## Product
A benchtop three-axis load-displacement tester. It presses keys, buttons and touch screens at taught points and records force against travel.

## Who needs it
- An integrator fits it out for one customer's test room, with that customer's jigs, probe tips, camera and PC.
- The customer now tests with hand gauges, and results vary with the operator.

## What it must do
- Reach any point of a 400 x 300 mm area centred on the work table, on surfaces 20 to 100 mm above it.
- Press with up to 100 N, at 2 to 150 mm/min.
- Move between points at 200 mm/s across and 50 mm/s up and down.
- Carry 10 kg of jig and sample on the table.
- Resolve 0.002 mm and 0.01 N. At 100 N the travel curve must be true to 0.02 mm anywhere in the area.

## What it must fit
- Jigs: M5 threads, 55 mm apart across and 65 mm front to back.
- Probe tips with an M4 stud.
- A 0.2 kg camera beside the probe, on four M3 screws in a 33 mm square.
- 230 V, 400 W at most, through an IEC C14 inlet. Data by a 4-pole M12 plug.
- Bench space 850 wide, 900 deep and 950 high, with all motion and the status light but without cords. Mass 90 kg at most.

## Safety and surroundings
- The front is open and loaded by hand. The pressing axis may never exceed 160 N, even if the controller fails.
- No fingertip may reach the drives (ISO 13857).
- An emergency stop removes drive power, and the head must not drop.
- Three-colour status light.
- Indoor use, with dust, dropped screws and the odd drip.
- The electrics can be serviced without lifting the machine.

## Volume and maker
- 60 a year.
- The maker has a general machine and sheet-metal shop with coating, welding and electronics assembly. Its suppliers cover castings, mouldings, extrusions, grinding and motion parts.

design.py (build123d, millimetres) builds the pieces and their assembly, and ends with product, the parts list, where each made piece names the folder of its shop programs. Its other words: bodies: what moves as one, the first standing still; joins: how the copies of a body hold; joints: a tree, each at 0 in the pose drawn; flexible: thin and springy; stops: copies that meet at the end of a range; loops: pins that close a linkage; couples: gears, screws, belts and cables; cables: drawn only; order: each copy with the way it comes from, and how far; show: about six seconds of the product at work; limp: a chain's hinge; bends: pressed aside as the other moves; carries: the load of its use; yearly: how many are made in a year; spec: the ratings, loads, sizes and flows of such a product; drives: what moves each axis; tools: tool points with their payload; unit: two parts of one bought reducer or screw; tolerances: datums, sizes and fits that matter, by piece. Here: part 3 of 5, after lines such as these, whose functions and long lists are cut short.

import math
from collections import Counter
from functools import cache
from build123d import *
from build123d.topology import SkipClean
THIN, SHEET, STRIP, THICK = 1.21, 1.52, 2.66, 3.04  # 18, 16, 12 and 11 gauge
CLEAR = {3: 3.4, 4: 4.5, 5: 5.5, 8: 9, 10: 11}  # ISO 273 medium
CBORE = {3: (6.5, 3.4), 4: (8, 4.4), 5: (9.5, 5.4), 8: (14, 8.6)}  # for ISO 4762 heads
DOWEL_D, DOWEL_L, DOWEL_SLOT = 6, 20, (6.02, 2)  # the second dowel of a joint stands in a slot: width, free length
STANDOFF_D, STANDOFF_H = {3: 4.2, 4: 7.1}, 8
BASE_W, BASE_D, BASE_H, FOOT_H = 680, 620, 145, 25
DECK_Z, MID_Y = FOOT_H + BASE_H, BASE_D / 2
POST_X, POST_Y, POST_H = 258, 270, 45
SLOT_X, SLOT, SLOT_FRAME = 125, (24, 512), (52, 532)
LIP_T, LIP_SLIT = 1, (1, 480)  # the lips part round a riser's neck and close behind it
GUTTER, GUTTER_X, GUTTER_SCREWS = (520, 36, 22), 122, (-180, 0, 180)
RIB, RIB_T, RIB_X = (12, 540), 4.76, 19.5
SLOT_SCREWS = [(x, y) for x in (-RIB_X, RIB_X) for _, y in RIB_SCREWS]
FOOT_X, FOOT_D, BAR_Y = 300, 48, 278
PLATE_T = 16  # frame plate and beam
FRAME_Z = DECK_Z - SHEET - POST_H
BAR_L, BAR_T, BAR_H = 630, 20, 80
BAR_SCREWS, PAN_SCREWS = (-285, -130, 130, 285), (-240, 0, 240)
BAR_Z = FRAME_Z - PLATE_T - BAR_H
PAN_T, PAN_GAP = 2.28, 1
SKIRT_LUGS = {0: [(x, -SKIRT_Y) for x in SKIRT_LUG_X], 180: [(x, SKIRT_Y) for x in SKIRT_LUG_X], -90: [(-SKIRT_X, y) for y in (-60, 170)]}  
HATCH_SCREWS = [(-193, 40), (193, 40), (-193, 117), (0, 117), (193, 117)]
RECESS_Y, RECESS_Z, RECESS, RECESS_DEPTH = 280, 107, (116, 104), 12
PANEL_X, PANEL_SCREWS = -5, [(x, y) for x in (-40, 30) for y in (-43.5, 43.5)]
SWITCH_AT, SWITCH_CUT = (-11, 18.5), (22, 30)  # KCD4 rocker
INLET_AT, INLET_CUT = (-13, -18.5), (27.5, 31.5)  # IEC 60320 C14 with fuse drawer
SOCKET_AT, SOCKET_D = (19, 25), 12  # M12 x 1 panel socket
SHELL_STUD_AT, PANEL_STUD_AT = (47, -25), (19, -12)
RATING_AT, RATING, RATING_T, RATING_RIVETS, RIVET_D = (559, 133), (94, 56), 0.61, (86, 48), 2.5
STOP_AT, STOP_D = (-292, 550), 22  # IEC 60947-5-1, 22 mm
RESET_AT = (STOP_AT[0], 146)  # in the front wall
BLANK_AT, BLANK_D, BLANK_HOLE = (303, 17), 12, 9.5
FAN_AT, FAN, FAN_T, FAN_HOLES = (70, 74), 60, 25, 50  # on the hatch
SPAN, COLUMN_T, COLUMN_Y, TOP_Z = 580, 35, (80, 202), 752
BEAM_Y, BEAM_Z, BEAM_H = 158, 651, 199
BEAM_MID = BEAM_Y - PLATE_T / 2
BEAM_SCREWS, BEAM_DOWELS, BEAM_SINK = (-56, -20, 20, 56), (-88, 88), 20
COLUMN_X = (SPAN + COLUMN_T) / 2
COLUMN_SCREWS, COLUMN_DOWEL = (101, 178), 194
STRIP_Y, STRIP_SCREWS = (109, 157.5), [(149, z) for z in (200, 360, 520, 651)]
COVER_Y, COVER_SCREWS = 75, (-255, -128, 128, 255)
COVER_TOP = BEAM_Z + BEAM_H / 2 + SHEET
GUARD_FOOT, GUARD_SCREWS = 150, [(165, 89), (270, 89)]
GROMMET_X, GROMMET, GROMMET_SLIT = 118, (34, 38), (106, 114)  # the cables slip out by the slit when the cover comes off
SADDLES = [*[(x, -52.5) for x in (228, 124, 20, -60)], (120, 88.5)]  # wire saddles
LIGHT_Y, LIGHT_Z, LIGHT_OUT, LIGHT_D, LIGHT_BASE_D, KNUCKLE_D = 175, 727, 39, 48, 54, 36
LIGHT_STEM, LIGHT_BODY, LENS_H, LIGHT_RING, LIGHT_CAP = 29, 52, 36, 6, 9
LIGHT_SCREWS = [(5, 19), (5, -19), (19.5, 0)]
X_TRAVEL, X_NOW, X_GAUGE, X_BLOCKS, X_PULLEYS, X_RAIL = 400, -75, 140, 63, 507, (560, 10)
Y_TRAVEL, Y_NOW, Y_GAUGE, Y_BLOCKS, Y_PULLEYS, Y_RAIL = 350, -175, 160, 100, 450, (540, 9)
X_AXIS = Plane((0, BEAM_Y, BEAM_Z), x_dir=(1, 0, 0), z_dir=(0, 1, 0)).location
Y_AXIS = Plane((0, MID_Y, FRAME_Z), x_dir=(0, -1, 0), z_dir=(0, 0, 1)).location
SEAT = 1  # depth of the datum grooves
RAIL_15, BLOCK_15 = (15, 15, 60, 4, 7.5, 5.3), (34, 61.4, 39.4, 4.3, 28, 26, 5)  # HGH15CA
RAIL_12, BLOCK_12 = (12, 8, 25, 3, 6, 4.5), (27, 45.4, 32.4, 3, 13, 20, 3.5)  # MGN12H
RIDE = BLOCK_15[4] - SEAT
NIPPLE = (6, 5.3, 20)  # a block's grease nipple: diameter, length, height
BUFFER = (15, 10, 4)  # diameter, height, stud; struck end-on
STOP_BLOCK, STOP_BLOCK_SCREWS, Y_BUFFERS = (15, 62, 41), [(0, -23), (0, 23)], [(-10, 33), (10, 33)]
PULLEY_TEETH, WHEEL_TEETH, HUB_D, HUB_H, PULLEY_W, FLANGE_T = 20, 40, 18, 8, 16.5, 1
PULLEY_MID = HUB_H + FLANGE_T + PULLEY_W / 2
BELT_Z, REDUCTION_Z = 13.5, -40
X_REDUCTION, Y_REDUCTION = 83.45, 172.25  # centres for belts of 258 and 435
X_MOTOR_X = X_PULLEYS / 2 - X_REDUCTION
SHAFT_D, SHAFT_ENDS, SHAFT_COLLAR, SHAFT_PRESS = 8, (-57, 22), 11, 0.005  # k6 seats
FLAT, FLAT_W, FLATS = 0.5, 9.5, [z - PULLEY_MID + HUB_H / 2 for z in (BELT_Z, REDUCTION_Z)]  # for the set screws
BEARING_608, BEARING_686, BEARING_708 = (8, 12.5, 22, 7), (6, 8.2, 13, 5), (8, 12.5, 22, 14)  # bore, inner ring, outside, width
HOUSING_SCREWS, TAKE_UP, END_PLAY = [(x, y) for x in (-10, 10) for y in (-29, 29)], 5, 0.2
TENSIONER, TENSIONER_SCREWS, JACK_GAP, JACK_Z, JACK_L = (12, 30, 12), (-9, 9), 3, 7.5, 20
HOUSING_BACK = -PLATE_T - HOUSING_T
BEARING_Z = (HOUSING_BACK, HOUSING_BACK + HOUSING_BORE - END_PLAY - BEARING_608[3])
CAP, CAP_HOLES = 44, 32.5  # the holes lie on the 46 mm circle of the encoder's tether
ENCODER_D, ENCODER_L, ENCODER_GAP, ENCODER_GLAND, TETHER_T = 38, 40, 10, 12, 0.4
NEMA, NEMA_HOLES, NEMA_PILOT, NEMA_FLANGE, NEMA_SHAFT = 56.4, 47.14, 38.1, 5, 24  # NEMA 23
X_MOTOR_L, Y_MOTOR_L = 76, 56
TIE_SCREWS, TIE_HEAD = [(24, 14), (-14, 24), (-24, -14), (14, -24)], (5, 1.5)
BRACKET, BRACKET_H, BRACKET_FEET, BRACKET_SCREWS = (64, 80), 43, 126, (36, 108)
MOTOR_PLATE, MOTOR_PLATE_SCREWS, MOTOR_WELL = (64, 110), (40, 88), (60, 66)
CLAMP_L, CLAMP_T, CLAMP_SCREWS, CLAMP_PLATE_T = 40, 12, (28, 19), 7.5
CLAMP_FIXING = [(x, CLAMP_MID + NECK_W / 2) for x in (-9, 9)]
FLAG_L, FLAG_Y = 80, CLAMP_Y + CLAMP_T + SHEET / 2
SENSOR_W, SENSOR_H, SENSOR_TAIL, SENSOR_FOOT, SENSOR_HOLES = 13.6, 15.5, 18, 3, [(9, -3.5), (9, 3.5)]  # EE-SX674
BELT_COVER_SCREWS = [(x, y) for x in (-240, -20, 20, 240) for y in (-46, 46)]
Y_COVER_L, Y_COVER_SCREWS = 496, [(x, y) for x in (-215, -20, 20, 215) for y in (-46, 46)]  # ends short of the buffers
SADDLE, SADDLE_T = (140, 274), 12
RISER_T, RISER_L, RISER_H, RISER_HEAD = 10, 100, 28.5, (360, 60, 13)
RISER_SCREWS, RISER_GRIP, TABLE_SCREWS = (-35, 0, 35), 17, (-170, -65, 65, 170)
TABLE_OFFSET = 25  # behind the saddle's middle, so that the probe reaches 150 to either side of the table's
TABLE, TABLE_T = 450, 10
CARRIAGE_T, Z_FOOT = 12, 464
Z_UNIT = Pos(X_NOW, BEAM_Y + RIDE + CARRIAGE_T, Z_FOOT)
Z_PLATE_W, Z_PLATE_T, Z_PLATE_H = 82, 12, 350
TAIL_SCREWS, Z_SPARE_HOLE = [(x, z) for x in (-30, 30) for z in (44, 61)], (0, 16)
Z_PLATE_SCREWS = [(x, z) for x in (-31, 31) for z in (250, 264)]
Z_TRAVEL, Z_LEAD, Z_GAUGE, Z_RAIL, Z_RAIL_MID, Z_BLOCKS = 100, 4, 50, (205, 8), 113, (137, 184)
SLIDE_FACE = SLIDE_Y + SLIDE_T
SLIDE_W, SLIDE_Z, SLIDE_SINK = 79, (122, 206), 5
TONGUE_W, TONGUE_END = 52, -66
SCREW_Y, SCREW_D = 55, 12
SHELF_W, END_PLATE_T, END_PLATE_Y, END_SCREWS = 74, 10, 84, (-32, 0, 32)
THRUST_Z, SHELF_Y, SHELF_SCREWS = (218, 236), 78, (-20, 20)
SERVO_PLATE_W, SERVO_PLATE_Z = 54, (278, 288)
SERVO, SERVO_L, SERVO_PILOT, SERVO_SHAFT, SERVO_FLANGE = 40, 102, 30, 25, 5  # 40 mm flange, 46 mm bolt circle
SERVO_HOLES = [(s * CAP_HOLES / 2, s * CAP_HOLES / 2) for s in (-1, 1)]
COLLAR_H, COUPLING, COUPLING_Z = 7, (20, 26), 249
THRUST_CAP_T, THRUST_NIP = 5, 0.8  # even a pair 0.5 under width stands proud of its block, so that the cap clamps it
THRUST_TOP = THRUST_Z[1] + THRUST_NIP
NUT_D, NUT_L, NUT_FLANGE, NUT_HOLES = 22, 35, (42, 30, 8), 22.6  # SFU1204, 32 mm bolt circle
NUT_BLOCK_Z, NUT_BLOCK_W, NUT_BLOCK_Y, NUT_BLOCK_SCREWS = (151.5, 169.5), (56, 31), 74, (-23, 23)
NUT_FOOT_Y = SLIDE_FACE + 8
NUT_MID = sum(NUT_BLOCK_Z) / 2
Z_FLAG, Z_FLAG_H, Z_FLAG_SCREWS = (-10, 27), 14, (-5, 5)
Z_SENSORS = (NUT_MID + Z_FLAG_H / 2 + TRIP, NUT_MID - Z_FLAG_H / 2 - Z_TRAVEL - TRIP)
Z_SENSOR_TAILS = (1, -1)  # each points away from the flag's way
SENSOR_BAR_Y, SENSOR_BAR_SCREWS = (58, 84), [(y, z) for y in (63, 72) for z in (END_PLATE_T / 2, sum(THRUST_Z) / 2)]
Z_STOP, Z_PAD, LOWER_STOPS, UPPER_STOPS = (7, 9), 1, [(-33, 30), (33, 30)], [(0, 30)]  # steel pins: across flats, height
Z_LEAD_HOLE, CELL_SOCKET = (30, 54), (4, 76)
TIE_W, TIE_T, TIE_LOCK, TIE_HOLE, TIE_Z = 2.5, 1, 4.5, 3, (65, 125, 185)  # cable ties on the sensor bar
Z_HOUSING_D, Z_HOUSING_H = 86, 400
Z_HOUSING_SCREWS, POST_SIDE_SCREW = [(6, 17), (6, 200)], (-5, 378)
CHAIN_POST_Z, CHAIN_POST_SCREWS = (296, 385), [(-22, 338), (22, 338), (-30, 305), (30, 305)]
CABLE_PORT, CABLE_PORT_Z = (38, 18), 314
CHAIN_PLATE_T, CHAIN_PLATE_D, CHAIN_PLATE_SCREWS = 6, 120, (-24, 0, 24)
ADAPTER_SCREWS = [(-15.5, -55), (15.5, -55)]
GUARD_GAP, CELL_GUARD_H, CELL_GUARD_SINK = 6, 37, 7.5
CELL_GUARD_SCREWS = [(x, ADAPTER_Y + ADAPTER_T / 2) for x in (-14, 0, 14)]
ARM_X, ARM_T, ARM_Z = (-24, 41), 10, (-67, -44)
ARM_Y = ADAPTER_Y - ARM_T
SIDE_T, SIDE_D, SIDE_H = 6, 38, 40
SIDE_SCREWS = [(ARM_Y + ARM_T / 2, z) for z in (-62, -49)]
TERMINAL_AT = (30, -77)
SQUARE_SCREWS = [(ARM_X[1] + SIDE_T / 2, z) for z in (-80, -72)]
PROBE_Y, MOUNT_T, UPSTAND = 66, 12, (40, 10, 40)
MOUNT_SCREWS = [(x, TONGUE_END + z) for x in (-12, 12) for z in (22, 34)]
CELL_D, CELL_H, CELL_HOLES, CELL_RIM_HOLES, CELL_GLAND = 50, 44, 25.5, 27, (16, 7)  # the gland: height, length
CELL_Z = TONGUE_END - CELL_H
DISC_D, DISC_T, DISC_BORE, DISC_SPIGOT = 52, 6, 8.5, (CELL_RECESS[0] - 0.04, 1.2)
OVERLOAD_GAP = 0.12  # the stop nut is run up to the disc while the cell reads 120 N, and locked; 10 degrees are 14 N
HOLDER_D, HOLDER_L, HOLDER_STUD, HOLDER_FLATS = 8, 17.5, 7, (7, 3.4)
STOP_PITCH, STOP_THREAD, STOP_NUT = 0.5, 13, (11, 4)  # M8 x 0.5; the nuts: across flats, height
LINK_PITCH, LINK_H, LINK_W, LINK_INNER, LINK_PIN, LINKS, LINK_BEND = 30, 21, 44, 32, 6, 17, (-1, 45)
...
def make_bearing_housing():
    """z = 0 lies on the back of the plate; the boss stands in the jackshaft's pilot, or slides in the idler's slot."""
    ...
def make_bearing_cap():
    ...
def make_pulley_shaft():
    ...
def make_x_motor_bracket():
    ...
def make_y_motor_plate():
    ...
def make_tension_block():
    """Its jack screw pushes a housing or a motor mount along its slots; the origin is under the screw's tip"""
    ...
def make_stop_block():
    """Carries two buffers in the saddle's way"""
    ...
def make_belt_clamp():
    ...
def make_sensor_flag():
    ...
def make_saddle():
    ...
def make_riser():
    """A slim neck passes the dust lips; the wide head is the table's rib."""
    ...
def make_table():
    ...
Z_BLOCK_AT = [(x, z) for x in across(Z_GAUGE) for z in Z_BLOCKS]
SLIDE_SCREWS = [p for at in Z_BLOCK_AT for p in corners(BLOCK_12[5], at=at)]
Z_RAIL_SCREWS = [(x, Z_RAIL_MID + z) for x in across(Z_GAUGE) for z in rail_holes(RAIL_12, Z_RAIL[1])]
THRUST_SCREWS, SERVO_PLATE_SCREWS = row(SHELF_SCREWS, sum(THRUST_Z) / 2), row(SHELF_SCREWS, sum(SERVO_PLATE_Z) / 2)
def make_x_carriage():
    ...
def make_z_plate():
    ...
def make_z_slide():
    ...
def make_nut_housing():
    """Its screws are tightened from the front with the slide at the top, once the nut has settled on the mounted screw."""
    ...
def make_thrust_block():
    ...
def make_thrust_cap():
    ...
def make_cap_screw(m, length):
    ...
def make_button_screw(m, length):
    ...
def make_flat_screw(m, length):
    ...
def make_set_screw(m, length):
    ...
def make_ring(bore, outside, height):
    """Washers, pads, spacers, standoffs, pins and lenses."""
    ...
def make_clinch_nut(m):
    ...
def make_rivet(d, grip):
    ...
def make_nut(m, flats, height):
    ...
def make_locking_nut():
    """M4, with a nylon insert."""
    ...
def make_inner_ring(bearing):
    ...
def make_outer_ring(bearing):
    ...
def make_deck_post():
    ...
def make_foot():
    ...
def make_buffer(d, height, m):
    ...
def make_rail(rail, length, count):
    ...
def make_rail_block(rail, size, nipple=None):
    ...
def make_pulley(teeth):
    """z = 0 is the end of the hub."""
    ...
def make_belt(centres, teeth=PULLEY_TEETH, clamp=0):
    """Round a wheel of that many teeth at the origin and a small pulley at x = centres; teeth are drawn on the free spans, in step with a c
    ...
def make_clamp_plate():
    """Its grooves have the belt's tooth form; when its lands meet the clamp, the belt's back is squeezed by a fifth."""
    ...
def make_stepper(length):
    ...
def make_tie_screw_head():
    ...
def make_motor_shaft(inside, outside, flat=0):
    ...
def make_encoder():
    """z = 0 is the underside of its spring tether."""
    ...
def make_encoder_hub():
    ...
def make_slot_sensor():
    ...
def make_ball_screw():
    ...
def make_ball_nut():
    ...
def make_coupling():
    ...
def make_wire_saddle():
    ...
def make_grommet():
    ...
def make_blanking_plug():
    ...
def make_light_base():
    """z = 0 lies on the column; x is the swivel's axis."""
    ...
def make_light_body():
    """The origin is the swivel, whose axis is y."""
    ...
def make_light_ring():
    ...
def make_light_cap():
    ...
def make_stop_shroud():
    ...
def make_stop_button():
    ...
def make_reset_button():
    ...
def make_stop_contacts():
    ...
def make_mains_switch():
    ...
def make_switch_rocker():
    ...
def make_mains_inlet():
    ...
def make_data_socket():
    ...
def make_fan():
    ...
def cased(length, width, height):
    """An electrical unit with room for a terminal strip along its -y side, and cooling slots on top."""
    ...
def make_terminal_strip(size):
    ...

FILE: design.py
def make_unit(name):
    with BuildPart() as unit:
        (length, width, height), (reach, thick) = UNITS[name][0], UNIT_EAR
        cased(length, width, height)
        if name in SUPPLIES:
            drill(on("-Z", 0, unit_holes(name)), SUPPLIES[name][0], SUPPLY_HOLE)
        else:
            block(across(length + 2 * reach), (LEDGE - width / 2, width / 2), (0, thick))
            drill(on("+Z", thick, unit_holes(name)), 5, thick)
    return unit.part


@cache
def make_stepper_drive():
    with BuildPart() as drive:
        length, width, height = STEP_DRIVE
        cased(length - 14, width, height)
        block(across(length + 2), (LEDGE - width / 2, width / 2), (0, STEP_DRIVE_EAR))
        drill(on("+Z", STEP_DRIVE_EAR, STEP_DRIVE_HOLES), 3.5, STEP_DRIVE_EAR)
    return drive.part


def make_din_rail():
    with BuildPart() as rail:
        prism("X", across(DIN_L), symmetric([(13.5, 0), (13.5, 6.5), (17.5, 6.5), (17.5, 7.5), (12.5, 7.5), (12.5, 1)]))
        drill(on("+Z", 1, row(DIN_SCREWS, 0)), CLEAR[3], 1)
    return rail.part


def make_din_module(length, width, height):
    """Clips over the rail's lips; its terminals lie on a step at each side."""
    with BuildPart() as module:
        half = [(17.5, 7.5), (17.5, 6.5), (17, 6.5), (17.5, 3), (19, 3), (19, 7.5), (width / 2, 7.5), (width / 2, 30), (width / 2 - LEDGE, 30), (width / 2 - LEDGE, height)]
        prism("X", across(length), symmetric(half))
    return module.part


def make_earth_bar():
    with BuildPart() as bar:
        width, length, height = EARTH_BAR
        block(across(width), across(length), (0, height))
        drill(on("-X", -width / 2, row(EARTH_WAYS, height / 2)), 3.5, width - 2)
        boss(on("+Z", height, [(0, y) for y in EARTH_WAYS]), 5.5, 3)  # a clamping screw for each wire
        drill(on("+Z", height, EARTH_BAR_SCREWS), CLEAR[4], height)
    return bar.part


@cache
def make_ring_terminal():
    with BuildPart() as terminal:
        boss(on("+Z", 0), 9, 0.8)
        block(across(4), (0, 9), (0, 0.8))
        block(across(6), (8, 15), (0, 5))
        drill(on("+Z", 0.8), 4.3, 0.8)
    return terminal.part


# ================================================================ places
def chain_pins(x):
    """The chain's pins (x, z) with the carriage x from where it is drawn: two straight runs and a half circle."""
    radius = (CHAIN_HIGH - CHAIN_LOW) / 2

    def along(s, bend):
        turn = min(max(s - (CHAIN_START - bend), 0) / radius, math.pi)
        if turn == 0:
            return CHAIN_START - s, CHAIN_LOW
        return bend - radius * math.sin(turn) + s - (CHAIN_START - bend) - radius * turn, CHAIN_LOW + radius * (1 - math.cos(turn))

    bend = -100
    for _ in range(12):
        pins, s = [along(0, bend)], 0
        while len(pins) <= LINKS:
            for _ in range(8):
                s += LINK_PITCH - math.dist(along(s, bend), pins[-1])
            pins.append(along(s, bend))
        bend += (X_NOW + x + CHAIN_END - pins[-1][0]) / 2
    return pins


def chain_slopes(x):
    pins = chain_pins(x)
    return [math.degrees(math.atan2(abs(b[1] - a[1]), a[0] - b[0])) for a, b in zip(pins, pins[1:])]


def within(frames, places):
    return [frame * place for frame in (frames if isinstance(frames, list) else [frames]) for place in places]


def raised(places, height):
    return [place * Pos(0, 0, height) for place in places]


PINS, SLOPES = chain_pins(0), chain_slopes(0)
DECK, PAN, TRAY_AT = (Pos(0, MID_Y, z) for z in (DECK_Z, BAR_Z - PAN_T, TRAY_TOP))
HATCH_AT = Pos(BASE_W / 2, MID_Y)
SLOTS = within(DECK, on("+Z", SHEET, row((-SLOT_X, SLOT_X), 0)))
RECESS_AT = Plane((SHEET + RECESS_DEPTH - BASE_W / 2, RECESS_Y, RECESS_Z), x_dir=(0, -1, 0), z_dir=(-1, 0, 0)).location
BARS = [Pos(0, MID_Y + y, BAR_Z) for y in (-BAR_Y, BAR_Y)]
DIN = TRAY_AT * DIN_PLACE
STEP_DRIVES = [TRAY_AT * Y_DRIVE_PLACE, X_AXIS * Pos(X_DRIVE_X, 0, -PLATE_T) * Rot(0, 180, 0)]
SIDES = (("-X", -1), ("+X", 1))
OUTSIDE = SPAN / 2 + COLUMN_T
LIGHT_BASE, LIGHT = on("-X", -OUTSIDE, [(LIGHT_Y, LIGHT_Z)])[0], Pos(-OUTSIDE - LIGHT_OUT, LIGHT_Y, LIGHT_Z)
TIERS = [LIGHT * Pos(0, 0, -LIGHT_STEM - LIGHT_BODY - LENS_H - k * (LENS_H + LIGHT_RING)) for k in range(3)]
ANCHORS = [Pos(CHAIN_START, CHAIN_Y, CHAIN_LOW) * FLIP, Pos(X_NOW + CHAIN_END, CHAIN_Y, CHAIN_HIGH)]

# Pieces that both belt axes use are listed Y first, then X; on each axis the driven end comes before the idler.
AXES = [(Y_AXIS, Y_TRAVEL, Y_GAUGE, Y_BLOCKS), (X_AXIS, X_TRAVEL, X_GAUGE, X_BLOCKS)]
RIDERS = [Y_AXIS * Pos(Y_NOW, 0), X_AXIS * Pos(X_NOW, 0)]
SHAFTS = [axis * Pos(s * centres / 2, 0) for axis, centres in ((Y_AXIS, Y_PULLEYS), (X_AXIS, X_PULLEYS)) for s in (1, -1)]
JACKSHAFTS, IDLERS = SHAFTS[::2], SHAFTS[1::2]
ENCODERS = within(IDLERS, [Pos(0, 0, HOUSING_BACK - SHEET) * FLIP * Rot(0, 0, -45)])
Y_MOTOR = JACKSHAFTS[0] * Pos(0, Y_REDUCTION, -PLATE_T) * FLIP
X_BRACKET = X_AXIS * Pos(X_MOTOR_X, 0, -PLATE_T) * FLIP
X_MOTOR = X_AXIS * Pos(X_MOTOR_X, 0, -PLATE_T - BRACKET_H)
PULLEYS = raised(SHAFTS, BELT_Z - PULLEY_MID)
WHEELS = raised(JACKSHAFTS, REDUCTION_Z - PULLEY_MID)
MOTOR_PULLEYS = [Y_MOTOR * Pos(0, 0, -REDUCTION_Z - PLATE_T - PULLEY_MID), X_AXIS * Pos(X_MOTOR_X, 0, REDUCTION_Z - PULLEY_MID)]
SENSORS = [axis * Pos(s * sensor_x(travel), FLAG_Y) * Rot(0, 0, 90 - 90 * s) for axis, travel, _, _ in AXES for s in (1, -1)]
Y_RAILS, X_RAILS = (within(axis, on("+Z", -SEAT, [(0, y) for y in across(gauge)])) for axis, _, gauge, _ in AXES)
Y_RUNNERS, X_RUNNERS = ([rider * Pos(x, y, -SEAT) * Rot(0, 0, 180 * (x < 0)) for x, y in corners(spread, gauge)]  # grease nipples outward
                        for rider, (_, _, gauge, spread) in zip(RIDERS, AXES))
STOP_BLOCKS = [Y_AXIS * Rot(0, 0, turn) * Pos(STOP_BLOCK_X, 0) for turn in (0, 180)]
TENSIONERS = {name: [axis * jack * Pos(0, 0, -PLATE_T) * FLIP for jack in jacks] for name, axis, jacks in (("Y", Y_AXIS, Y_JACKS), ("X", X_AXIS, X_JACKS))}
JACKS = sum(TENSIONERS.values(), [])
GUTTERS = within(Y_AXIS, on("+Z", 0, [(0, -GUTTER_X), (0, GUTTER_X)]))
HOUSING_FIXINGS = within(SHAFTS, on("-Z", HOUSING_BACK, HOUSING_SCREWS))
MOTOR_FIXINGS = within(Y_MOTOR, on("+Z", THICK, corners(*MOTOR_PLATE_SCREWS))) + within(X_BRACKET, on("+Z", THICK, corners(*BRACKET_SCREWS)))
RISERS = within(RIDERS[0], on("+Z", RIDE + SADDLE_T - SEAT, [(0, -SLOT_X), (0, SLOT_X)]))
TABLE_AT = RIDERS[0] * Pos(TABLE_OFFSET, 0, RIDE + SADDLE_T - SEAT + RISER_H)

SPINDLE, CELL = Z_UNIT * Pos(0, SCREW_Y), Z_UNIT * Pos(0, PROBE_Y, CELL_Z)
SERVO_AT = SPINDLE * Pos(0, 0, SERVO_PLATE_Z[1]) * FLIP
UPRIGHT = Plane((0, Z_PLATE_T - SEAT, 0), x_dir=(0, 0, 1), z_dir=(0, 1, 0)).location
Z_SENSOR_AT = [Z_UNIT * Plane((SHELF_W / 2, NUT_BLOCK_Y + SHEET / 2, z), x_dir=(0, 0, s), z_dir=(-1, 0, 0)).location for z, s in zip(Z_SENSORS, Z_SENSOR_TAILS)]
Z_STOPS = within(Z_UNIT, on("+Z", END_PLATE_T, LOWER_STOPS) + on("-Z", THRUST_Z[0], UPPER_STOPS))

EARTH = {  # the seats of the ring terminals, by piece
    "Inlet recess": [RECESS_AT * Pos(*SHELL_STUD_AT) * FLIP],
    "Electrics tray": within(TRAY_AT, on("+Z", 0, TRAY_STUDS)),
    "Service hatch": within(HATCH_AT, [at * Rot(0, 0, -90) for at in on("-X", 0, [HATCH_STUD_AT])]),
    "Inlet panel": [RECESS_AT * Pos(*PANEL_STUD_AT, SHEET) * FLIP * Rot(0, 0, 180)],
    "Deck cover": [DECK * Pos(*DECK_STUD_AT) * FLIP],
    "Beam cover": [Pos(*COVER_STUD_AT, COVER_TOP - SHEET) * Rot(0, 0, -90) * FLIP],
    "Z housing": [Z_UNIT * Pos(*HOOD_STUD_AT, Z_HOUSING_H - THIN) * FLIP],
    "Beam": [X_AXIS * Pos(*at, -PLATE_T) * Rot(0, 0, turn) * FLIP for at, turn in zip(BEAM_LUGS, (-90, 90))],
    "Z plate": within(Z_UNIT, [at * Rot(0, 0, 180) for at in on("+Y", Z_PLATE_T, Z_LUGS)]),
}
LUGGED = {name: EARTH[name] for name in ("Beam", "Z plate")}  # these have screws, the sheet pieces studs
STUDDED = {name: EARTH[name] for name in EARTH if name not in LUGGED}
STUD_SHEET = {"Z housing": THIN, "Electrics tray": PAN_T}

CLINCHED = {  # M3 nuts, by piece
    "Inlet recess": within(RECESS_AT, on("-Z", 0, PANEL_SCREWS)),
    "Electrics tray": within(TRAY_AT, on("-Z", -PAN_T, TRAY_NUTS)),
    "Beam cover": on("-Z", COVER_TOP - SHEET, COVER_NUTS),
    "Sensor bar": within(Z_UNIT, on("+X", SHELF_W / 2 + SHEET, SENSOR_NUTS)),
}
BASE_NUTS = {  # M4 nuts, by piece
    "Base shell": within(HATCH_AT, on("-X", -SHEET, HATCH_SCREWS)),
    "Electrics tray": within(HATCH_AT, on("-X", -PAN_T, TAB_SCREWS)) + within(TRAY_AT, on("-Z", -PAN_T, EAR_SCREWS)),
}

AT = {
    "Frame plate": [Y_AXIS],
    "Cross bar": BARS,
    "Cross bar screw": within(BARS, on("+Z", BAR_H + PLATE_T - CBORE[8][1], row(BAR_SCREWS, 0))),
    "Deck post": within(DECK, on("+Z", -SHEET - POST_H, POSTS)),
    "Base shell": [DECK * FLIP],
    "Skirt lug": [PAN * Pos(*at, PAN_T) * Rot(0, 0, turn) for turn in SKIRT_LUGS for at in SKIRT_LUGS[turn]],
    "Skirt screw": within(PAN, on("-Z", 0, SKIRT_SCREWS)),
    "Blanking plug": [Pos(*BLANK_AT, DECK_Z)],
    "Inlet recess": [RECESS_AT],
    "Inlet panel": raised([RECESS_AT], SHEET),
    "Panel screw": within(RECESS_AT, on("+Z", 2 * SHEET, PANEL_SCREWS)),
    "Mains switch": [RECESS_AT * Pos(*SWITCH_AT, 2 * SHEET)],
    "Switch rocker": [RECESS_AT * Pos(*SWITCH_AT, 2 * SHEET)],
    "Mains inlet": [RECESS_AT * Pos(*INLET_AT, 2 * SHEET)],
    "Data socket": [RECESS_AT * Pos(*SOCKET_AT, 2 * SHEET)],
    "Socket nut": within(RECESS_AT, on("-Z", SHEET, [SOCKET_AT])),
    "Rating plate": on("-X", -BASE_W / 2, [RATING_AT]),
    "Rating rivet": on("-X", -BASE_W / 2 - RATING_T, corners(*RATING_RIVETS, RATING_AT)),
    "Stop shroud": [Pos(*STOP_AT, DECK_Z) * Rot(0, 0, 25)],
    "Emergency stop button": [Pos(*STOP_AT, DECK_Z)],
    "Stop contacts": [Pos(*STOP_AT, DECK_Z - SHEET)],
    "Reset button": on("+Y", BASE_D, [RESET_AT]),
    "Reset contacts": on("+Y", BASE_D - SHEET, [RESET_AT]),
    "Service hatch": [HATCH_AT],
    "Hatch screw": within(HATCH_AT, on("+X", SHEET, HATCH_SCREWS)),
    "Tab screw": within(HATCH_AT, on("+X", SHEET, TAB_SCREWS)),
    "Fan": within(HATCH_AT, on("-X", 0, [FAN_AT])),
    "Fan screw": within(HATCH_AT, on("+X", SHEET, corners(FAN_HOLES, at=FAN_AT))),
    "Deck cover": [DECK],
    "Deck rib": within(SLOTS, on("+Z", -SHEET, row((-RIB_X, RIB_X), 0))),
    "Deck screw": within(DECK, on("+Z", SHEET, POSTS)),
    "Dust lip": SLOTS,
    "Slot frame": raised(SLOTS, LIP_T),
    "Slot screw": within(SLOTS, on("+Z", LIP_T + THIN, SLOT_SCREWS)),
    "Gutter": GUTTERS,
    "Gutter screw": within(GUTTERS, on("+Z", THIN, row(GUTTER_SCREWS, 0))),
    "Bottom pan": [PAN],
    "Pan screw": within(BARS, on("-Z", -PAN_T, row(PAN_SCREWS, 0))),
    "Foot": on("+Z", 0, corners(2 * FOOT_X, 2 * BAR_Y, (0, MID_Y))),
    "Foot nut": within(PAN, on("-Z", PAN_T, corners(2 * FOOT_X, 2 * BAR_Y))),
    "Tray standoff": within(PAN, on("+Z", 0, TRAY_SCREWS)),
    "Electrics tray": [TRAY_AT],
    "Tray washer": within(PAN, on("+Z", TRAY_POST_H, TRAY_SCREWS)),
    "Tray screw": within(PAN, on("+Z", TRAY_POST_H + 1, TRAY_SCREWS)),
    "Logic supply": [TRAY_AT * unit_place("Logic supply")],
    "Logic supply terminals": [TRAY_AT * unit_place("Logic supply")],
    "Motor supply": [TRAY_AT * unit_place("Motor supply")],
    "Motor supply terminals": [TRAY_AT * unit_place("Motor supply")],
    "Servo drive": [TRAY_AT * unit_place("Servo drive")],
    "Servo drive terminals": [TRAY_AT * unit_place("Servo drive")],
    "Mains filter": [TRAY_AT * unit_place("Mains filter")],
    "Mains filter terminals": [TRAY_AT * unit_place("Mains filter")],
    "Unit screw, thread lock": within(TRAY_AT, on("+Z", UNIT_EAR[1], EAR_SCREWS)),
    "Logic supply screw, thread lock": within(TRAY_AT, on("-Z", -PAN_T, UNIT_SCREWS["Logic supply"])),
    "Motor supply screw, thread lock": within(TRAY_AT, on("-Z", -PAN_T, UNIT_SCREWS["Motor supply"])),
    "Stepper drive": STEP_DRIVES,
    "Stepper drive terminals": STEP_DRIVES,
    "Drive screw": within(STEP_DRIVES, on("+Z", STEP_DRIVE_EAR, STEP_DRIVE_HOLES)),
    "DIN rail": [DIN],
    "DIN screw": within(DIN, on("+Z", 1, row(DIN_SCREWS, 0))),
    "Terminal block": [DIN * Pos(TERMINALS_X, 0)],
    "Safety relay": [DIN * Pos(RELAY_X, 0)],
    "Contactor": [DIN * Pos(x, 0) for x in CONTACTOR_X],
    "Clinch nut": sum(CLINCHED.values(), []),
    "Base clinch nut": sum(BASE_NUTS.values(), []),
    "Earth stud": [at for name in STUDDED for at in raised(STUDDED[name], -STUD_SHEET.get(name, SHEET))],
    "Earth terminal": sum(EARTH.values(), []),
    "Earth nut": raised(sum(STUDDED.values(), []), 0.8),
    "Earth spring washer": raised(sum(LUGGED.values(), []), 0.8),
    "Earth screw": raised(sum(LUGGED.values(), []), 1.3),
    "Earth bar": [Y_AXIS * Pos(*EARTH_BAR_AT)],
    "Earth bar screw, thread lock": within(Y_AXIS, on("+Z", EARTH_BAR[2], shifted(EARTH_BAR_SCREWS, *EARTH_BAR_AT))),
    "Board standoff": within(TRAY_AT, on("+Z", -PAN_T, BOARD_SCREWS)),
    "Motion board": raised([TRAY_AT * MOTION_PLACE], STANDOFF_H - PAN_T),
    "Measuring board": raised([TRAY_AT * MEASURING_PLACE], STANDOFF_H - PAN_T),
    "Board screw": within(TRAY_AT, on("+Z", STANDOFF_H - PAN_T + BOARD_T, BOARD_SCREWS)),
    "Left column": [Pos(-SPAN / 2, 0)],
    "Right column": [Pos(SPAN / 2, 0)],
    "Column screw": on("-Z", FRAME_Z - PLATE_T, [(s * COLUMN_X, y) for _, s in SIDES for y in COLUMN_SCREWS]),
    "Column dowel": on("+Z", FRAME_Z - DOWEL_L / 2, row((-COLUMN_X, COLUMN_X), COLUMN_DOWEL)),
    "Beam": [X_AXIS],
    "Beam screw": [at for side, s in SIDES for at in on(side, s * (OUTSIDE - BEAM_SINK), [(BEAM_MID, BEAM_Z + z) for z in BEAM_SCREWS])],
    "Beam dowel": [at for side, s in SIDES for at in on(side, s * (SPAN - DOWEL_L) / 2, [(BEAM_MID, BEAM_Z + z) for z in BEAM_DOWELS])],
    "Left strip": [Pos(-OUTSIDE, 0)],
    "Right strip": [Pos(OUTSIDE, 0)],
    "Strip screw": [at for side, s in SIDES for at in on(side, s * (OUTSIDE + STRIP), STRIP_SCREWS)],
    "Beam cover": [Pos(0, 0, BEAM_Z)],
    "Cover screw": on("+Z", COVER_TOP, row(COVER_SCREWS, BEAM_MID)) + on("-Z", 2 * BEAM_Z - COVER_TOP, row(COVER_SCREWS, BEAM_MID)),
    "Grommet": [Pos(GROMMET_X, CHAIN_Y, COVER_TOP)],
    "Chain guard": [Pos(0, 0, COVER_TOP)],
    "Guard screw": on("+Z", COVER_TOP + SHEET, GUARD_SCREWS),
    "Wire saddle": [X_AXIS * Pos(*at, -PLATE_T) * Rot(0, 0, 90) * FLIP for at in SADDLES],
    "Wire saddle screw": within(X_AXIS, on("-Z", -PLATE_T - 3, SADDLES)),
    "Left belt cover": [X_AXIS],
    "Right belt cover": [X_AXIS],
    "Belt cover screw": within(X_AXIS, on("+Z", THIN, BELT_COVER_SCREWS)),
    "Light base": [LIGHT_BASE],
    "Light screw": within(LIGHT_BASE, on("+Z", 10 - CBORE[4][1], LIGHT_SCREWS)),
    "Light body": [LIGHT],
    "Light pivot screw": within(LIGHT, on("-Y", -13)),
    "Green lens": [TIERS[0]],
    "Amber lens": [TIERS[1]],
    "Red lens": [TIERS[2]],
    "Light ring": raised(TIERS[:2], -LIGHT_RING),
    "Light cap": raised(TIERS[2:], -LIGHT_CAP),
    "Light tie screw": within(TIERS[2], on("-Z", 3 - LIGHT_CAP)),
    "Y rail": Y_RAILS,
    "X rail": X_RAILS,
    "Y rail screw": within(Y_RAILS, on("+Z", RAIL_15[1] - RAIL_15[5], row(rail_holes(RAIL_15, Y_RAIL[1]), 0))),
    "Y rail block": Y_RUNNERS,
    "X rail screw": within(X_RAILS, on("+Z", RAIL_15[1] - RAIL_15[5], row(rail_holes(RAIL_15, X_RAIL[1]), 0))),
    "X rail block": X_RUNNERS,
    "Saddle screw": within(RIDERS[0], on("+Z", RIDE + SADDLE_T - CBORE[4][1], block_holes(Y_BLOCKS, Y_GAUGE))),
    "Carriage screw": within(RIDERS[1], on("+Z", RIDE + CARRIAGE_T - CBORE[4][1], block_holes(X_BLOCKS, X_GAUGE))),
    "Front belt cover": [Y_AXIS],
    "Rear belt cover": [Y_AXIS],
    "Y belt cover screw": within(Y_AXIS, on("+Z", THIN, Y_COVER_SCREWS)),
    "Stop block": STOP_BLOCKS,
    "Stop block screw": within(STOP_BLOCKS, on("+Z", STOP_BLOCK[2] / 2, STOP_BLOCK_SCREWS)),
    "Buffer": within(STOP_BLOCKS, on("-X", -STOP_BLOCK[0] / 2, Y_BUFFERS)) + [at for side, s in SIDES for at in on(side, -s * SPAN / 2, X_BUFFERS)],
    "Bearing housing": raised(SHAFTS, -PLATE_T),
    "Housing washer": HOUSING_FIXINGS,
    "Housing screw": raised(HOUSING_FIXINGS, 1),
    "Tension block": JACKS,
    "Tension block screw": within(JACKS, on("+Z", TENSIONER[2] - CBORE[4][1], TENSIONER_HOLES)),
    "Jack screw": within(JACKS, on("+X", JACK_L, [(0, JACK_Z)])),
    "Jack lock nut": within(JACKS, on("+X", JACK_GAP + TENSIONER[0], [(0, JACK_Z)])),
    "Shaft bearing inner": within(SHAFTS, [Pos(0, 0, z) for z in BEARING_Z]),
    "Shaft bearing outer": within(SHAFTS, [Pos(0, 0, z) for z in BEARING_Z]),
    "Pulley shaft": SHAFTS,
    "Bearing cap": raised(SHAFTS, HOUSING_BACK - SHEET),
    "Cap screw": within(JACKSHAFTS, on("-Z", HOUSING_BACK - SHEET, corners(CAP_HOLES))) + within(IDLERS, on("-Z", HOUSING_BACK - SHEET, corners(CAP_HOLES)[::3])),
    "Belt pulley": PULLEYS,
    "Motor pulley": MOTOR_PULLEYS,
    "Reduction pulley": WHEELS,
    "Pulley set screw, thread lock": within(PULLEYS, raised(HUB_SCREW, -FLAT)),
    "Motor set screw, thread lock": within(MOTOR_PULLEYS, raised(HUB_SCREW, -FLAT)),
    "Reduction set screw, thread lock": within(WHEELS, raised(HUB_SCREW, -FLAT)),
    "Encoder": ENCODERS,
    "Encoder hub": ENCODERS,
    "Encoder set screw, thread lock": within(ENCODERS, ENCODER_SCREW),
    "Tether screw, thread lock": within(IDLERS, on("-Z", HOUSING_BACK - SHEET - TETHER_T, corners(CAP_HOLES)[1:3])),
    "Y belt": raised(IDLERS[:1], BELT_Z),
    "X belt": raised(IDLERS[1:], BELT_Z),
    "Y reduction belt": [JACKSHAFTS[0] * Pos(0, 0, REDUCTION_Z) * Rot(0, 0, 90)],
    "X reduction belt": [JACKSHAFTS[1] * Pos(0, 0, REDUCTION_Z) * Rot(0, 0, 180)],
    "Belt clamp": RIDERS,
    "Clamp plate": RIDERS,
    "Sensor flag": RIDERS,
    "Clamp screw": within(RIDERS, on("+Y", FLAG_Y + SHEET / 2, corners(*CLAMP_SCREWS, (0, BELT_Z)))),
    "Clamp fixing screw, thread lock": within(RIDERS, on("+Z", RIDE + SADDLE_T, CLAMP_FIXING)),
    "Limit sensor": SENSORS,
    "Sensor screw": within(SENSORS, on("+Z", SENSOR_FOOT, SENSOR_HOLES)),
    "Y motor plate": [Y_MOTOR * FLIP],
    "X motor bracket": [X_BRACKET],
    "Bracket washer": MOTOR_FIXINGS,
    "Bracket screw": raised(MOTOR_FIXINGS, 1),
    "Y motor": [Y_MOTOR],
    "Y motor rotor": [Y_MOTOR],
    "X motor": [X_MOTOR],
    "X motor rotor": [X_MOTOR],
    "X motor tie screw": within(X_MOTOR, on("-Z", TIE_HEAD[1] - X_MOTOR_L, TIE_SCREWS)),
    "Motor clinch nut": within([Y_MOTOR, X_MOTOR], on("+Z", THICK, corners(NEMA_HOLES))),
    "Motor screw": within([Y_MOTOR, X_MOTOR], on("-Z", -NEMA_FLANGE, corners(NEMA_HOLES))),
    "Saddle": raised(RIDERS[:1], RIDE),
    "Riser": RISERS,
    "Riser screw": within(RISERS, on("+Z", RISER_GRIP, row(RISER_SCREWS, 0))),
    "Table": [TABLE_AT],
    "Table screw": within(RISERS, on("+Z", RISER_H + TABLE_T - CBORE[5][1], row(TABLE_SCREWS, 0))),
    "X carriage": [Z_UNIT],
    "Z plate": [Z_UNIT],
    "Z plate screw": within(Z_UNIT, on("+Y", Z_PLATE_T - CBORE[4][1], Z_PLATE_SCREWS)),
    "Tail screw": within(Z_UNIT, on("-Y", CBORE[3][1] - CARRIAGE_T, TAIL_SCREWS)),
    "Z rail": [Z_UNIT * Pos(x, 0, Z_RAIL_MID) * UPRIGHT for x in across(Z_GAUGE)],
    "Z rail screw": within(Z_UNIT, on("+Y", Z_PLATE_T - SEAT + RAIL_12[1] - RAIL_12[5], Z_RAIL_SCREWS)),
    "Z rail block": [Z_UNIT * Pos(x, 0, z) * UPRIGHT for x, z in Z_BLOCK_AT],
    "Z slide": [Z_UNIT],
    "Slide screw": within(Z_UNIT, on("+Y", SLIDE_FACE - SLIDE_SINK, SLIDE_SCREWS)),
    "Nut housing": [Z_UNIT],
    "Nut housing screw": within(Z_UNIT, on("+Y", NUT_FOOT_Y, row(NUT_BLOCK_SCREWS, NUT_MID))),
    "Ball screw": [SPINDLE],
    "Ball nut": raised([SPINDLE], NUT_BLOCK_Z[0]),
    "Nut flange screw": within(SPINDLE, on("-Z", NUT_BLOCK_Z[0] - NUT_FLANGE[2], corners(NUT_HOLES))),
    "Thrust block": [Z_UNIT],
    "Thrust block screw": within(Z_UNIT, on("-Y", CBORE[5][1], THRUST_SCREWS)),
    "Thrust bearing inner": raised([SPINDLE], THRUST_TOP - BEARING_708[3]),
    "Thrust bearing outer": raised([SPINDLE], THRUST_TOP - BEARING_708[3]),
    "Thrust cap": raised([SPINDLE], THRUST_TOP),
    "Thrust cap screw, thread lock": within(SPINDLE, on("+Z", THRUST_TOP + THRUST_CAP_T, corners(CAP_HOLES))),
    "Thrust collar": raised([SPINDLE], THRUST_TOP),
    "Lock nut, thread lock": raised([SPINDLE], THRUST_TOP + COLLAR_H),
    "Coupling": raised([SPINDLE], COUPLING_Z),
    "Servo plate": [Z_UNIT],
    "Servo plate screw": within(Z_UNIT, on("-Y", CBORE[4][1], SERVO_PLATE_SCREWS)),
    "Z motor": [SERVO_AT],
    "Z motor rotor": [SERVO_AT],
    "Servo screw": within(SPINDLE, on("+Z", SERVO_PLATE_Z[1] + SERVO_FLANGE, SERVO_HOLES)),
    "End plate": [Z_UNIT],
    "End plate screw": within(Z_UNIT, on("-Y", CBORE[4][1], row(END_SCREWS, END_PLATE_T / 2))),
    "End bearing inner": raised([SPINDLE], END_PLATE_T - BEARING_686[3]),
    "End bearing outer": raised([SPINDLE], END_PLATE_T - BEARING_686[3]),
    "Z stop": Z_STOPS,
    "Z buffer": raised(Z_STOPS, Z_STOP[1]),
    "Cell socket": [Z_UNIT * Pos(*CELL_SOCKET)],
    "Cell socket nut": [Z_UNIT * Pos(*CELL_SOCKET, END_PLATE_T)],
    "Cell plug": [Z_UNIT * Pos(*CELL_SOCKET)],
    "Z flag": [Z_UNIT],
    "Z flag screw": within(Z_UNIT, on("+Y", NUT_BLOCK_Y + SHEET, row(Z_FLAG_SCREWS, NUT_MID))),
    "Sensor bar": [Z_UNIT],
    "Sensor bar screw": within(Z_UNIT, on("+X", SHELF_W / 2 + SHEET, SENSOR_BAR_SCREWS)),
    "Z limit sensor": Z_SENSOR_AT,
    "Z sensor screw": within(Z_SENSOR_AT, on("+Z", SENSOR_FOOT, SENSOR_HOLES)),
    "Cable tie": [Z_UNIT * Pos(SHELF_W / 2, SENSOR_BAR_Y[0], z) for z in TIE_Z],
    "Z housing": [Z_UNIT],
    "Z housing wall": [Z_UNIT],
    "Z housing screw": within(Z_UNIT, [at for side, s in SIDES for at in on(side, s * (Z_PLATE_W / 2 + THIN), [*Z_HOUSING_SCREWS, POST_SIDE_SCREW])]),
    "Chain post": [Z_UNIT],
    "Chain post screw": within(Z_UNIT, on("+Y", Z_PLATE_T - CBORE[5][1], CHAIN_POST_SCREWS)),
    "Port grommet": [Z_UNIT * Pos(0, 0, CABLE_PORT_Z)],
    "Chain spacer": [Z_UNIT],
    "Chain plate": [Z_UNIT],
    "Chain plate screw": within(Z_UNIT, on("+Z", Z_HOUSING_H, row(CHAIN_PLATE_SCREWS, -CARRIAGE_T / 2))),
    "Chain fixed end": ANCHORS[:1],
    "Chain link": [Pos(x, CHAIN_Y, z) * Rot(0, 180 + slope, 0) for (x, z), slope in zip(PINS, SLOPES)],
    "Chain moving end": ANCHORS[1:],
    "Chain screw": within(ANCHORS, on("-Z", ANCHOR_PAD - ANCHOR_T, ANCHOR_SCREWS)),
    "Cell mount": [Z_UNIT],
    "Mount screw": within(Z_UNIT, on("+Y", SLIDE_FACE + UPSTAND[1], MOUNT_SCREWS)),
    "Load cell": [CELL],
    "Cell screw": within(CELL, on("+Z", CELL_H + MOUNT_T, corners(CELL_HOLES))),
    "Stop disc": [CELL],
    "Disc screw": within(CELL, on("-Z", CBORE[3][1] - DISC_T, corners(CELL_RIM_HOLES))),
    "Probe holder": [CELL],
    "Stop nut": [CELL * Pos(0, 0, -DISC_T - OVERLOAD_GAP - k * STOP_NUT[1]) for k in (1, 2)],
    "Probe": raised([CELL], -HOLDER_L),
    "Head adapter": [Z_UNIT],
    "Cell guard": [Z_UNIT],
    "Guard spacer": within(Z_UNIT, on("-Z", TONGUE_END, CELL_GUARD_SCREWS)),
    "Cell guard screw": within(Z_UNIT, on("-Z", TONGUE_END - GUARD_GAP - CELL_GUARD_H + CELL_GUARD_SINK, CELL_GUARD_SCREWS)),
    "Bracket bar": [Z_UNIT],
    "Adapter screw": within(Z_UNIT, on("-Y", ARM_Y + CBORE[4][1], ADAPTER_SCREWS)),
    "Bracket side": [Z_UNIT],
    "Side screw": within(Z_UNIT, on("+X", ARM_X[1] + SIDE_T, SIDE_SCREWS)),
    "Accessory screw": within(Z_UNIT, on("-X", ARM_X[1], [TERMINAL_AT])),
    "Accessory plate": [Z_UNIT],
    "Accessory plate screw": within(Z_UNIT, on("+Y", ARM_Y + SIDE_D + THICK, SQUARE_SCREWS)),
}

if __name__ == "__main__":
    assembly = Compound(children=[
        *[at * make_frame_plate() for at in AT["Frame plate"]],  # Frame plate
        *[at * make_cross_bar() for at in AT["Cross bar"]],  # Cross bar
        *[at * make_cap_screw(8, 20) for at in AT["Cross bar screw"]],  # Cross bar screw
        *[at * make_deck_post() for at in AT["Deck post"]],  # Deck post
        *[at * make_base_shell() for at in AT["Base shell"]],  # Base shell
        *[at * make_skirt_lug() for at in AT["Skirt lug"]],  # Skirt lug
        *[at * make_button_screw(4, 8) for at in AT["Skirt screw"]],  # Skirt screw
        *[at * make_blanking_plug() for at in AT["Blanking plug"]],  # Blanking plug
        *[at * make_inlet_recess() for at in AT["Inlet recess"]],  # Inlet recess
        *[at * make_inlet_panel() for at in AT["Inlet panel"]],  # Inlet panel
        *[at * make_button_screw(3, 6) for at in AT["Panel screw"]],  # Panel screw
        *[at * make_mains_switch() for at in AT["Mains switch"]],  # Mains switch
        *[at * make_switch_rocker() for at in AT["Switch rocker"]],  # Switch rocker
        *[at * make_mains_inlet() for at in AT["Mains inlet"]],  # Mains inlet
        *[at * make_data_socket() for at in AT["Data socket"]],  # Data socket
        *[at * make_nut(SOCKET_D, 18, 6) for at in AT["Socket nut"]],  # Socket nut
        *[at * make_rating_plate() for at in AT["Rating plate"]],  # Rating plate
        *[at * make_rivet(RIVET_D, RATING_T + SHEET) for at in AT["Rating rivet"]],  # Rating rivet
        *[at * make_stop_shroud() for at in AT["Stop shroud"]],  # Stop shroud
        *[at * make_stop_button() for at in AT["Emergency stop button"]],  # Emergency stop button
        *[at * make_stop_contacts() for at in AT["Stop contacts"]],  # Stop contacts
        *[at * make_reset_button() for at in AT["Reset button"]],  # Reset button
        *[at * make_stop_contacts() for at in AT["Reset contacts"]],  # Reset contacts
        *[at * make_service_hatch() for at in AT["Service hatch"]],  # Service hatch
        *[at * make_button_screw(4, 8) for at in AT["Hatch screw"]],  # Hatch screw
        *[at * make_button_screw(4, 8) for at in AT["Tab screw"]],  # Tab screw
        *[at * make_fan() for at in AT["Fan"]],  # Fan
        *[at * make_button_screw(4, 12) for at in AT["Fan screw"]],  # Fan screw
        *[at * make_deck_cover() for at in AT["Deck cover"]],  # Deck cover
        *[at * make_deck_rib() for at in AT["Deck rib"]],  # Deck rib
        *[at * make_button_screw(5, 12) for at in AT["Deck screw"]],  # Deck screw
        *[at * make_dust_lip() for at in AT["Dust lip"]],  # Dust lip
        *[at * make_slot_frame() for at in AT["Slot frame"]],  # Slot frame
        *[at * make_button_screw(3, 8) for at in AT["Slot screw"]],  # Slot screw
        *[at * make_gutter() for at in AT["Gutter"]],  # Gutter
        *[at * make_button_screw(3, 6) for at in AT["Gutter screw"]],  # Gutter screw
        *[at * make_bottom_pan() for at in AT["Bottom pan"]],  # Bottom pan
        *[at * make_button_screw(4, 8) for at in AT["Pan screw"]],  # Pan screw
        *[at * make_foot() for at in AT["Foot"]],  # Foot
        *[at * make_nut(10, 16, 5) for at in AT["Foot nut"]],  # Foot nut
        *[at * make_ring(4, STANDOFF_D[4], TRAY_POST_H) for at in AT["Tray standoff"]],  # Tray standoff
        *[at * make_electrics_tray() for at in AT["Electrics tray"]],  # Electrics tray
        *[at * make_ring(4.3, 12, 1) for at in AT["Tray washer"]],  # Tray washer
        *[at * make_button_screw(4, 8) for at in AT["Tray screw"]],  # Tray screw
        *[at * make_unit("Logic supply") for at in AT["Logic supply"]],  # Logic supply
        *[at * make_terminal_strip(UNITS["Logic supply"][0]) for at in AT["Logic supply terminals"]],  # Logic supply terminals
        *[at * make_unit("Motor supply") for at in AT["Motor supply"]],  # Motor supply
        *[at * make_terminal_strip(UNITS["Motor supply"][0]) for at in AT["Motor supply terminals"]],  # Motor supply terminals
        *[at * make_unit("Servo drive") for at in AT["Servo drive"]],  # Servo drive
        *[at * make_terminal_strip(UNITS["Servo drive"][0]) for at in AT["Servo drive terminals"]],  # Servo drive terminals
        *[at * make_unit("Mains filter") for at in AT["Mains filter"]],  # Mains filter
        *[at * make_terminal_strip(UNITS["Mains filter"][0]) for at in AT["Mains filter terminals"]],  # Mains filter terminals
        *[at * make_button_screw(4, 8) for at in AT["Unit screw, thread lock"]],  # Unit screw, thread lock
        *[at * make_button_screw(3, 5) for at in AT["Logic supply screw, thread lock"]],  # Logic supply screw, thread lock
        *[at * make_button_screw(4, 5) for at in AT["Motor supply screw, thread lock"]],  # Motor supply screw, thread lock
        *[at * make_stepper_drive() for at in AT["Stepper drive"]],  # Stepper drive

        *[at * make_terminal_strip(STEP_DRIVE) for at in AT["Stepper drive terminals"]],  # Stepper drive terminals
        *[at * make_button_screw(3, 8) for at in AT["Drive screw"]],  # Drive screw
        *[at * make_din_rail() for at in AT["DIN rail"]],  # DIN rail
        *[at * make_button_screw(3, 6) for at in AT["DIN screw"]],  # DIN screw
        *[at * make_din_module(*TERMINALS) for at in AT["Terminal block"]],  # Terminal block
        *[at * make_din_module(*RELAY) for at in AT["Safety relay"]],  # Safety relay
        *[at * make_din_module(*CONTACTOR) for at in AT["Contactor"]],  # Contactor
        *[at * make_clinch_nut(3) for at in AT["Clinch nut"]],  # Clinch nut
        *[at * make_clinch_nut(4) for at in AT["Base clinch nut"]],  # Base clinch nut
        *[at * make_ring(0, 4, 12) for at in AT["Earth stud"]],  # Earth stud
        *[at * make_ring_terminal() for at in AT["Earth terminal"]],  # Earth terminal
        *[at * make_locking_nut() for at in AT["Earth nut"]],  # Earth nut
        *[at * make_ring(4.3, 9, 0.5) for at in AT["Earth spring washer"]],  # Earth spring washer
        *[at * make_cap_screw(4, 8) for at in AT["Earth screw"]],  # Earth screw
        *[at * make_earth_bar() for at in AT["Earth bar"]],  # Earth bar
        *[at * make_cap_screw(4, 16) for at in AT["Earth bar screw, thread lock"]],  # Earth bar screw, thread lock
        *[at * make_ring(3, STANDOFF_D[3], STANDOFF_H) for at in AT["Board standoff"]],  # Board standoff
        *[at * make_motion_board() for at in AT["Motion board"]],  # Motion board
        *[at * make_measuring_board() for at in AT["Measuring board"]],  # Measuring board
        *[at * make_button_screw(3, 6) for at in AT["Board screw"]],  # Board screw
        *[at * make_left_column() for at in AT["Left column"]],  # Left column
        *[at * make_right_column() for at in AT["Right column"]],  # Right column
        *[at * make_cap_screw(8, 30) for at in AT["Column screw"]],  # Column screw
        *[at * make_ring(0, DOWEL_D, DOWEL_L) for at in AT["Column dowel"]],  # Column dowel
        *[at * make_beam() for at in AT["Beam"]],  # Beam
        *[at * make_cap_screw(8, 30) for at in AT["Beam screw"]],  # Beam screw
        *[at * make_ring(0, DOWEL_D, DOWEL_L) for at in AT["Beam dowel"]],  # Beam dowel
        *[at * make_left_strip() for at in AT["Left strip"]],  # Left strip
        *[at * make_right_strip() for at in AT["Right strip"]],  # Right strip
        *[at * make_flat_screw(3, 8) for at in AT["Strip screw"]],  # Strip screw
        *[at * make_beam_cover() for at in AT["Beam cover"]],  # Beam cover
        *[at * make_button_screw(3, 6) for at in AT["Cover screw"]],  # Cover screw
        *[at * make_grommet() for at in AT["Grommet"]],  # Grommet
        *[at * make_chain_guard() for at in AT["Chain guard"]],  # Chain guard
        *[at * make_button_screw(3, 6) for at in AT["Guard screw"]],  # Guard screw
        *[at * make_wire_saddle() for at in AT["Wire saddle"]],  # Wire saddle
        *[at * make_button_screw(3, 8) for at in AT["Wire saddle screw"]],  # Wire saddle screw
        *[at * make_left_belt_cover() for at in AT["Left belt cover"]],  # Left belt cover
        *[at * make_right_belt_cover() for at in AT["Right belt cover"]],  # Right belt cover
        *[at * make_button_screw(3, 6) for at in AT["Belt cover screw"]],  # Belt cover screw
        *[at * make_light_base() for at in AT["Light base"]],  # Light base
        *[at * make_cap_screw(4, 12) for at in AT["Light screw"]],  # Light screw
        *[at * make_light_body() for at in AT["Light body"]],  # Light body
        *[at * make_button_screw(4, 25) for at in AT["Light pivot screw"]],  # Light pivot screw
        *[at * make_ring(LIGHT_D - 6, LIGHT_D - 1, LENS_H) for at in AT["Green lens"]],  # Green lens
        *[at * make_ring(LIGHT_D - 6, LIGHT_D - 1, LENS_H) for at in AT["Amber lens"]],  # Amber lens
        *[at * make_ring(LIGHT_D - 6, LIGHT_D - 1, LENS_H) for at in AT["Red lens"]],  # Red lens
        *[at * make_light_ring() for at in AT["Light ring"]],  # Light ring
        *[at * make_light_cap() for at in AT["Light cap"]],  # Light cap
        *[at * make_button_screw(4, 138) for at in AT["Light tie screw"]],  # Light tie screw
        *[at * make_rail(RAIL_15, *Y_RAIL) for at in AT["Y rail"]],  # Y rail
        *[at * make_rail(RAIL_15, *X_RAIL) for at in AT["X rail"]],  # X rail
        *[at * make_cap_screw(4, 16) for at in AT["Y rail screw"]],  # Y rail screw
        *[at * make_rail_block(RAIL_15, BLOCK_15, NIPPLE) for at in AT["Y rail block"]],  # Y rail block
        *[at * make_cap_screw(4, 16) for at in AT["X rail screw"]],  # X rail screw
        *[at * make_rail_block(RAIL_15, BLOCK_15, NIPPLE) for at in AT["X rail block"]],  # X rail block
        *[at * make_cap_screw(4, 12) for at in AT["Saddle screw"]],  # Saddle screw
        *[at * make_cap_screw(4, 12) for at in AT["Carriage screw"]],  # Carriage screw
        *[at * make_front_belt_cover() for at in AT["Front belt cover"]],  # Front belt cover
        *[at * make_rear_belt_cover() for at in AT["Rear belt cover"]],  # Rear belt cover
        *[at * make_button_screw(3, 6) for at in AT["Y belt cover screw"]],  # Y belt cover screw
        *[at * make_stop_block() for at in AT["Stop block"]],  # Stop block
        *[at * make_cap_screw(5, 30) for at in AT["Stop block screw"]],  # Stop block screw
        *[at * make_buffer(*BUFFER) for at in AT["Buffer"]],  # Buffer
        *[at * make_bearing_housing() for at in AT["Bearing housing"]],  # Bearing housing
        *[at * make_ring(5.3, 10, 1) for at in AT["Housing washer"]],  # Housing washer
        *[at * make_cap_screw(5, 20) for at in AT["Housing screw"]],  # Housing screw
        *[at * make_tension_block() for at in AT["Tension block"]],  # Tension block
        *[at * make_cap_screw(4, 16) for at in AT["Tension block screw"]],  # Tension block screw
        *[at * make_cap_screw(4, JACK_L) for at in AT["Jack screw"]],  # Jack screw
        *[at * make_nut(4, 7, 2) for at in AT["Jack lock nut"]],  # Jack lock nut
        *[at * make_inner_ring(BEARING_608) for at in AT["Shaft bearing inner"]],  # Shaft bearing inner
        *[at * make_outer_ring(BEARING_608) for at in AT["Shaft bearing outer"]],  # Shaft bearing outer
        *[at * make_pulley_shaft() for at in AT["Pulley shaft"]],  # Pulley shaft
        *[at * make_bearing_cap() for at in AT["Bearing cap"]],  # Bearing cap
        *[at * make_button_screw(3, 6) for at in AT["Cap screw"]],  # Cap screw
        *[at * make_pulley(PULLEY_TEETH) for at in AT["Belt pulley"]],  # Belt pulley
        *[at * make_pulley(PULLEY_TEETH) for at in AT["Motor pulley"]],  # Motor pulley
        *[at * make_pulley(WHEEL_TEETH) for at in AT["Reduction pulley"]],  # Reduction pulley
        *[at * make_set_screw(4, 5) for at in AT["Pulley set screw, thread lock"]],  # Pulley set screw, thread lock
        *[at * make_set_screw(4, 5) for at in AT["Motor set screw, thread lock"]],  # Motor set screw, thread lock
        *[at * make_set_screw(4, 5) for at in AT["Reduction set screw, thread lock"]],  # Reduction set screw, thread lock
        *[at * make_encoder() for at in AT["Encoder"]],  # Encoder
        *[at * make_encoder_hub() for at in AT["Encoder hub"]],  # Encoder hub
        *[at * make_set_screw(4, 5) for at in AT["Encoder set screw, thread lock"]],  # Encoder set screw, thread lock
        *[at * make_button_screw(3, 6) for at in AT["Tether screw, thread lock"]],  # Tether screw, thread lock
        *[at * make_belt(Y_PULLEYS, clamp=Y_NOW) for at in AT["Y belt"]],  # Y belt
        *[at * make_belt(X_PULLEYS, clamp=X_NOW) for at in AT["X belt"]],  # X belt
        *[at * make_belt(Y_REDUCTION, WHEEL_TEETH) for at in AT["Y reduction belt"]],  # Y reduction belt
        *[at * make_belt(X_REDUCTION, WHEEL_TEETH) for at in AT["X reduction belt"]],  # X reduction belt
        *[at * make_belt_clamp() for at in AT["Belt clamp"]],  # Belt clamp
        *[at * make_clamp_plate() for at in AT["Clamp plate"]],  # Clamp plate
        *[at * make_sensor_flag() for at in AT["Sensor flag"]],  # Sensor flag
        *[at * make_cap_screw(3, 20) for at in AT["Clamp screw"]],  # Clamp screw
        *[at * make_cap_screw(4, 8) for at in AT["Clamp fixing screw, thread lock"]],  # Clamp fixing screw, thread lock
        *[at * make_slot_sensor() for at in AT["Limit sensor"]],  # Limit sensor
        *[at * make_button_screw(3, 8) for at in AT["Sensor screw"]],  # Sensor screw
        *[at * make_y_motor_plate() for at in AT["Y motor plate"]],  # Y motor plate
        *[at * make_x_motor_bracket() for at in AT["X motor bracket"]],  # X motor bracket
        *[at * make_ring(5.3, 10, 1) for at in AT["Bracket washer"]],  # Bracket washer
        *[at * make_cap_screw(5, 12) for at in AT["Bracket screw"]],  # Bracket screw
        *[at * make_stepper(Y_MOTOR_L) for at in AT["Y motor"]],  # Y motor
        *[at * make_motor_shaft(Y_MOTOR_L - 1, NEMA_SHAFT, flat=21) for at in AT["Y motor rotor"]],  # Y motor rotor
        *[at * make_stepper(X_MOTOR_L) for at in AT["X motor"]],  # X motor
        *[at * make_motor_shaft(X_MOTOR_L - 1, NEMA_SHAFT, flat=21) for at in AT["X motor rotor"]],  # X motor rotor
        *[at * make_tie_screw_head() for at in AT["X motor tie screw"]],  # X motor tie screw
        *[at * make_clinch_nut(4) for at in AT["Motor clinch nut"]],  # Motor clinch nut
        *[at * make_cap_screw(4, 10) for at in AT["Motor screw"]],  # Motor screw
        *[at * make_saddle() for at in AT["Saddle"]],  # Saddle
        *[at * make_riser() for at in AT["Riser"]],  # Riser
        *[at * make_cap_screw(4, 25) for at in AT["Riser screw"]],  # Riser screw
        *[at * make_table() for at in AT["Table"]],  # Table
        *[at * make_cap_screw(5, 16) for at in AT["Table screw"]],  # Table screw
        *[at * make_x_carriage() for at in AT["X carriage"]],  # X carriage
        *[at * make_z_plate() for at in AT["Z plate"]],  # Z plate
        *[at * make_cap_screw(4, 16) for at in AT["Z plate screw"]],  # Z plate screw
        *[at * make_cap_screw(3, 16) for at in AT["Tail screw"]],  # Tail screw
        *[at * make_rail(RAIL_12, *Z_RAIL) for at in AT["Z rail"]],  # Z rail
        *[at * make_cap_screw(3, 8) for at in AT["Z rail screw"]],  # Z rail screw
        *[at * make_rail_block(RAIL_12, BLOCK_12) for at in AT["Z rail block"]],  # Z rail block
        *[at * make_z_slide() for at in AT["Z slide"]],  # Z slide
        *[at * make_cap_screw(3, 10) for at in AT["Slide screw"]],  # Slide screw
        *[at * make_nut_housing() for at in AT["Nut housing"]],  # Nut housing
        *[at * make_cap_screw(5, 16) for at in AT["Nut housing screw"]],  # Nut housing screw
        *[at * make_ball_screw() for at in AT["Ball screw"]],  # Ball screw
        *[at * make_ball_nut() for at in AT["Ball nut"]],  # Ball nut
        *[at * make_cap_screw(4, 16) for at in AT["Nut flange screw"]],  # Nut flange screw
        *[at * make_thrust_block() for at in AT["Thrust block"]],  # Thrust block
        *[at * make_cap_screw(5, 16) for at in AT["Thrust block screw"]],  # Thrust block screw
        *[at * make_inner_ring(BEARING_708) for at in AT["Thrust bearing inner"]],  # Thrust bearing inner
        *[at * make_outer_ring(BEARING_708) for at in AT["Thrust bearing outer"]],  # Thrust bearing outer
        *[at * make_thrust_cap() for at in AT["Thrust cap"]],  # Thrust cap
        *[at * make_button_screw(3, 12) for at in AT["Thrust cap screw, thread lock"]],  # Thrust cap screw, thread lock
        *[at * make_ring(SHAFT_D + 0.1, 12, COLLAR_H) for at in AT["Thrust collar"]],  # Thrust collar
        *[at * make_nut(8, 13, 4) for at in AT["Lock nut, thread lock"]],  # Lock nut, thread lock
        *[at * make_coupling() for at in AT["Coupling"]],  # Coupling
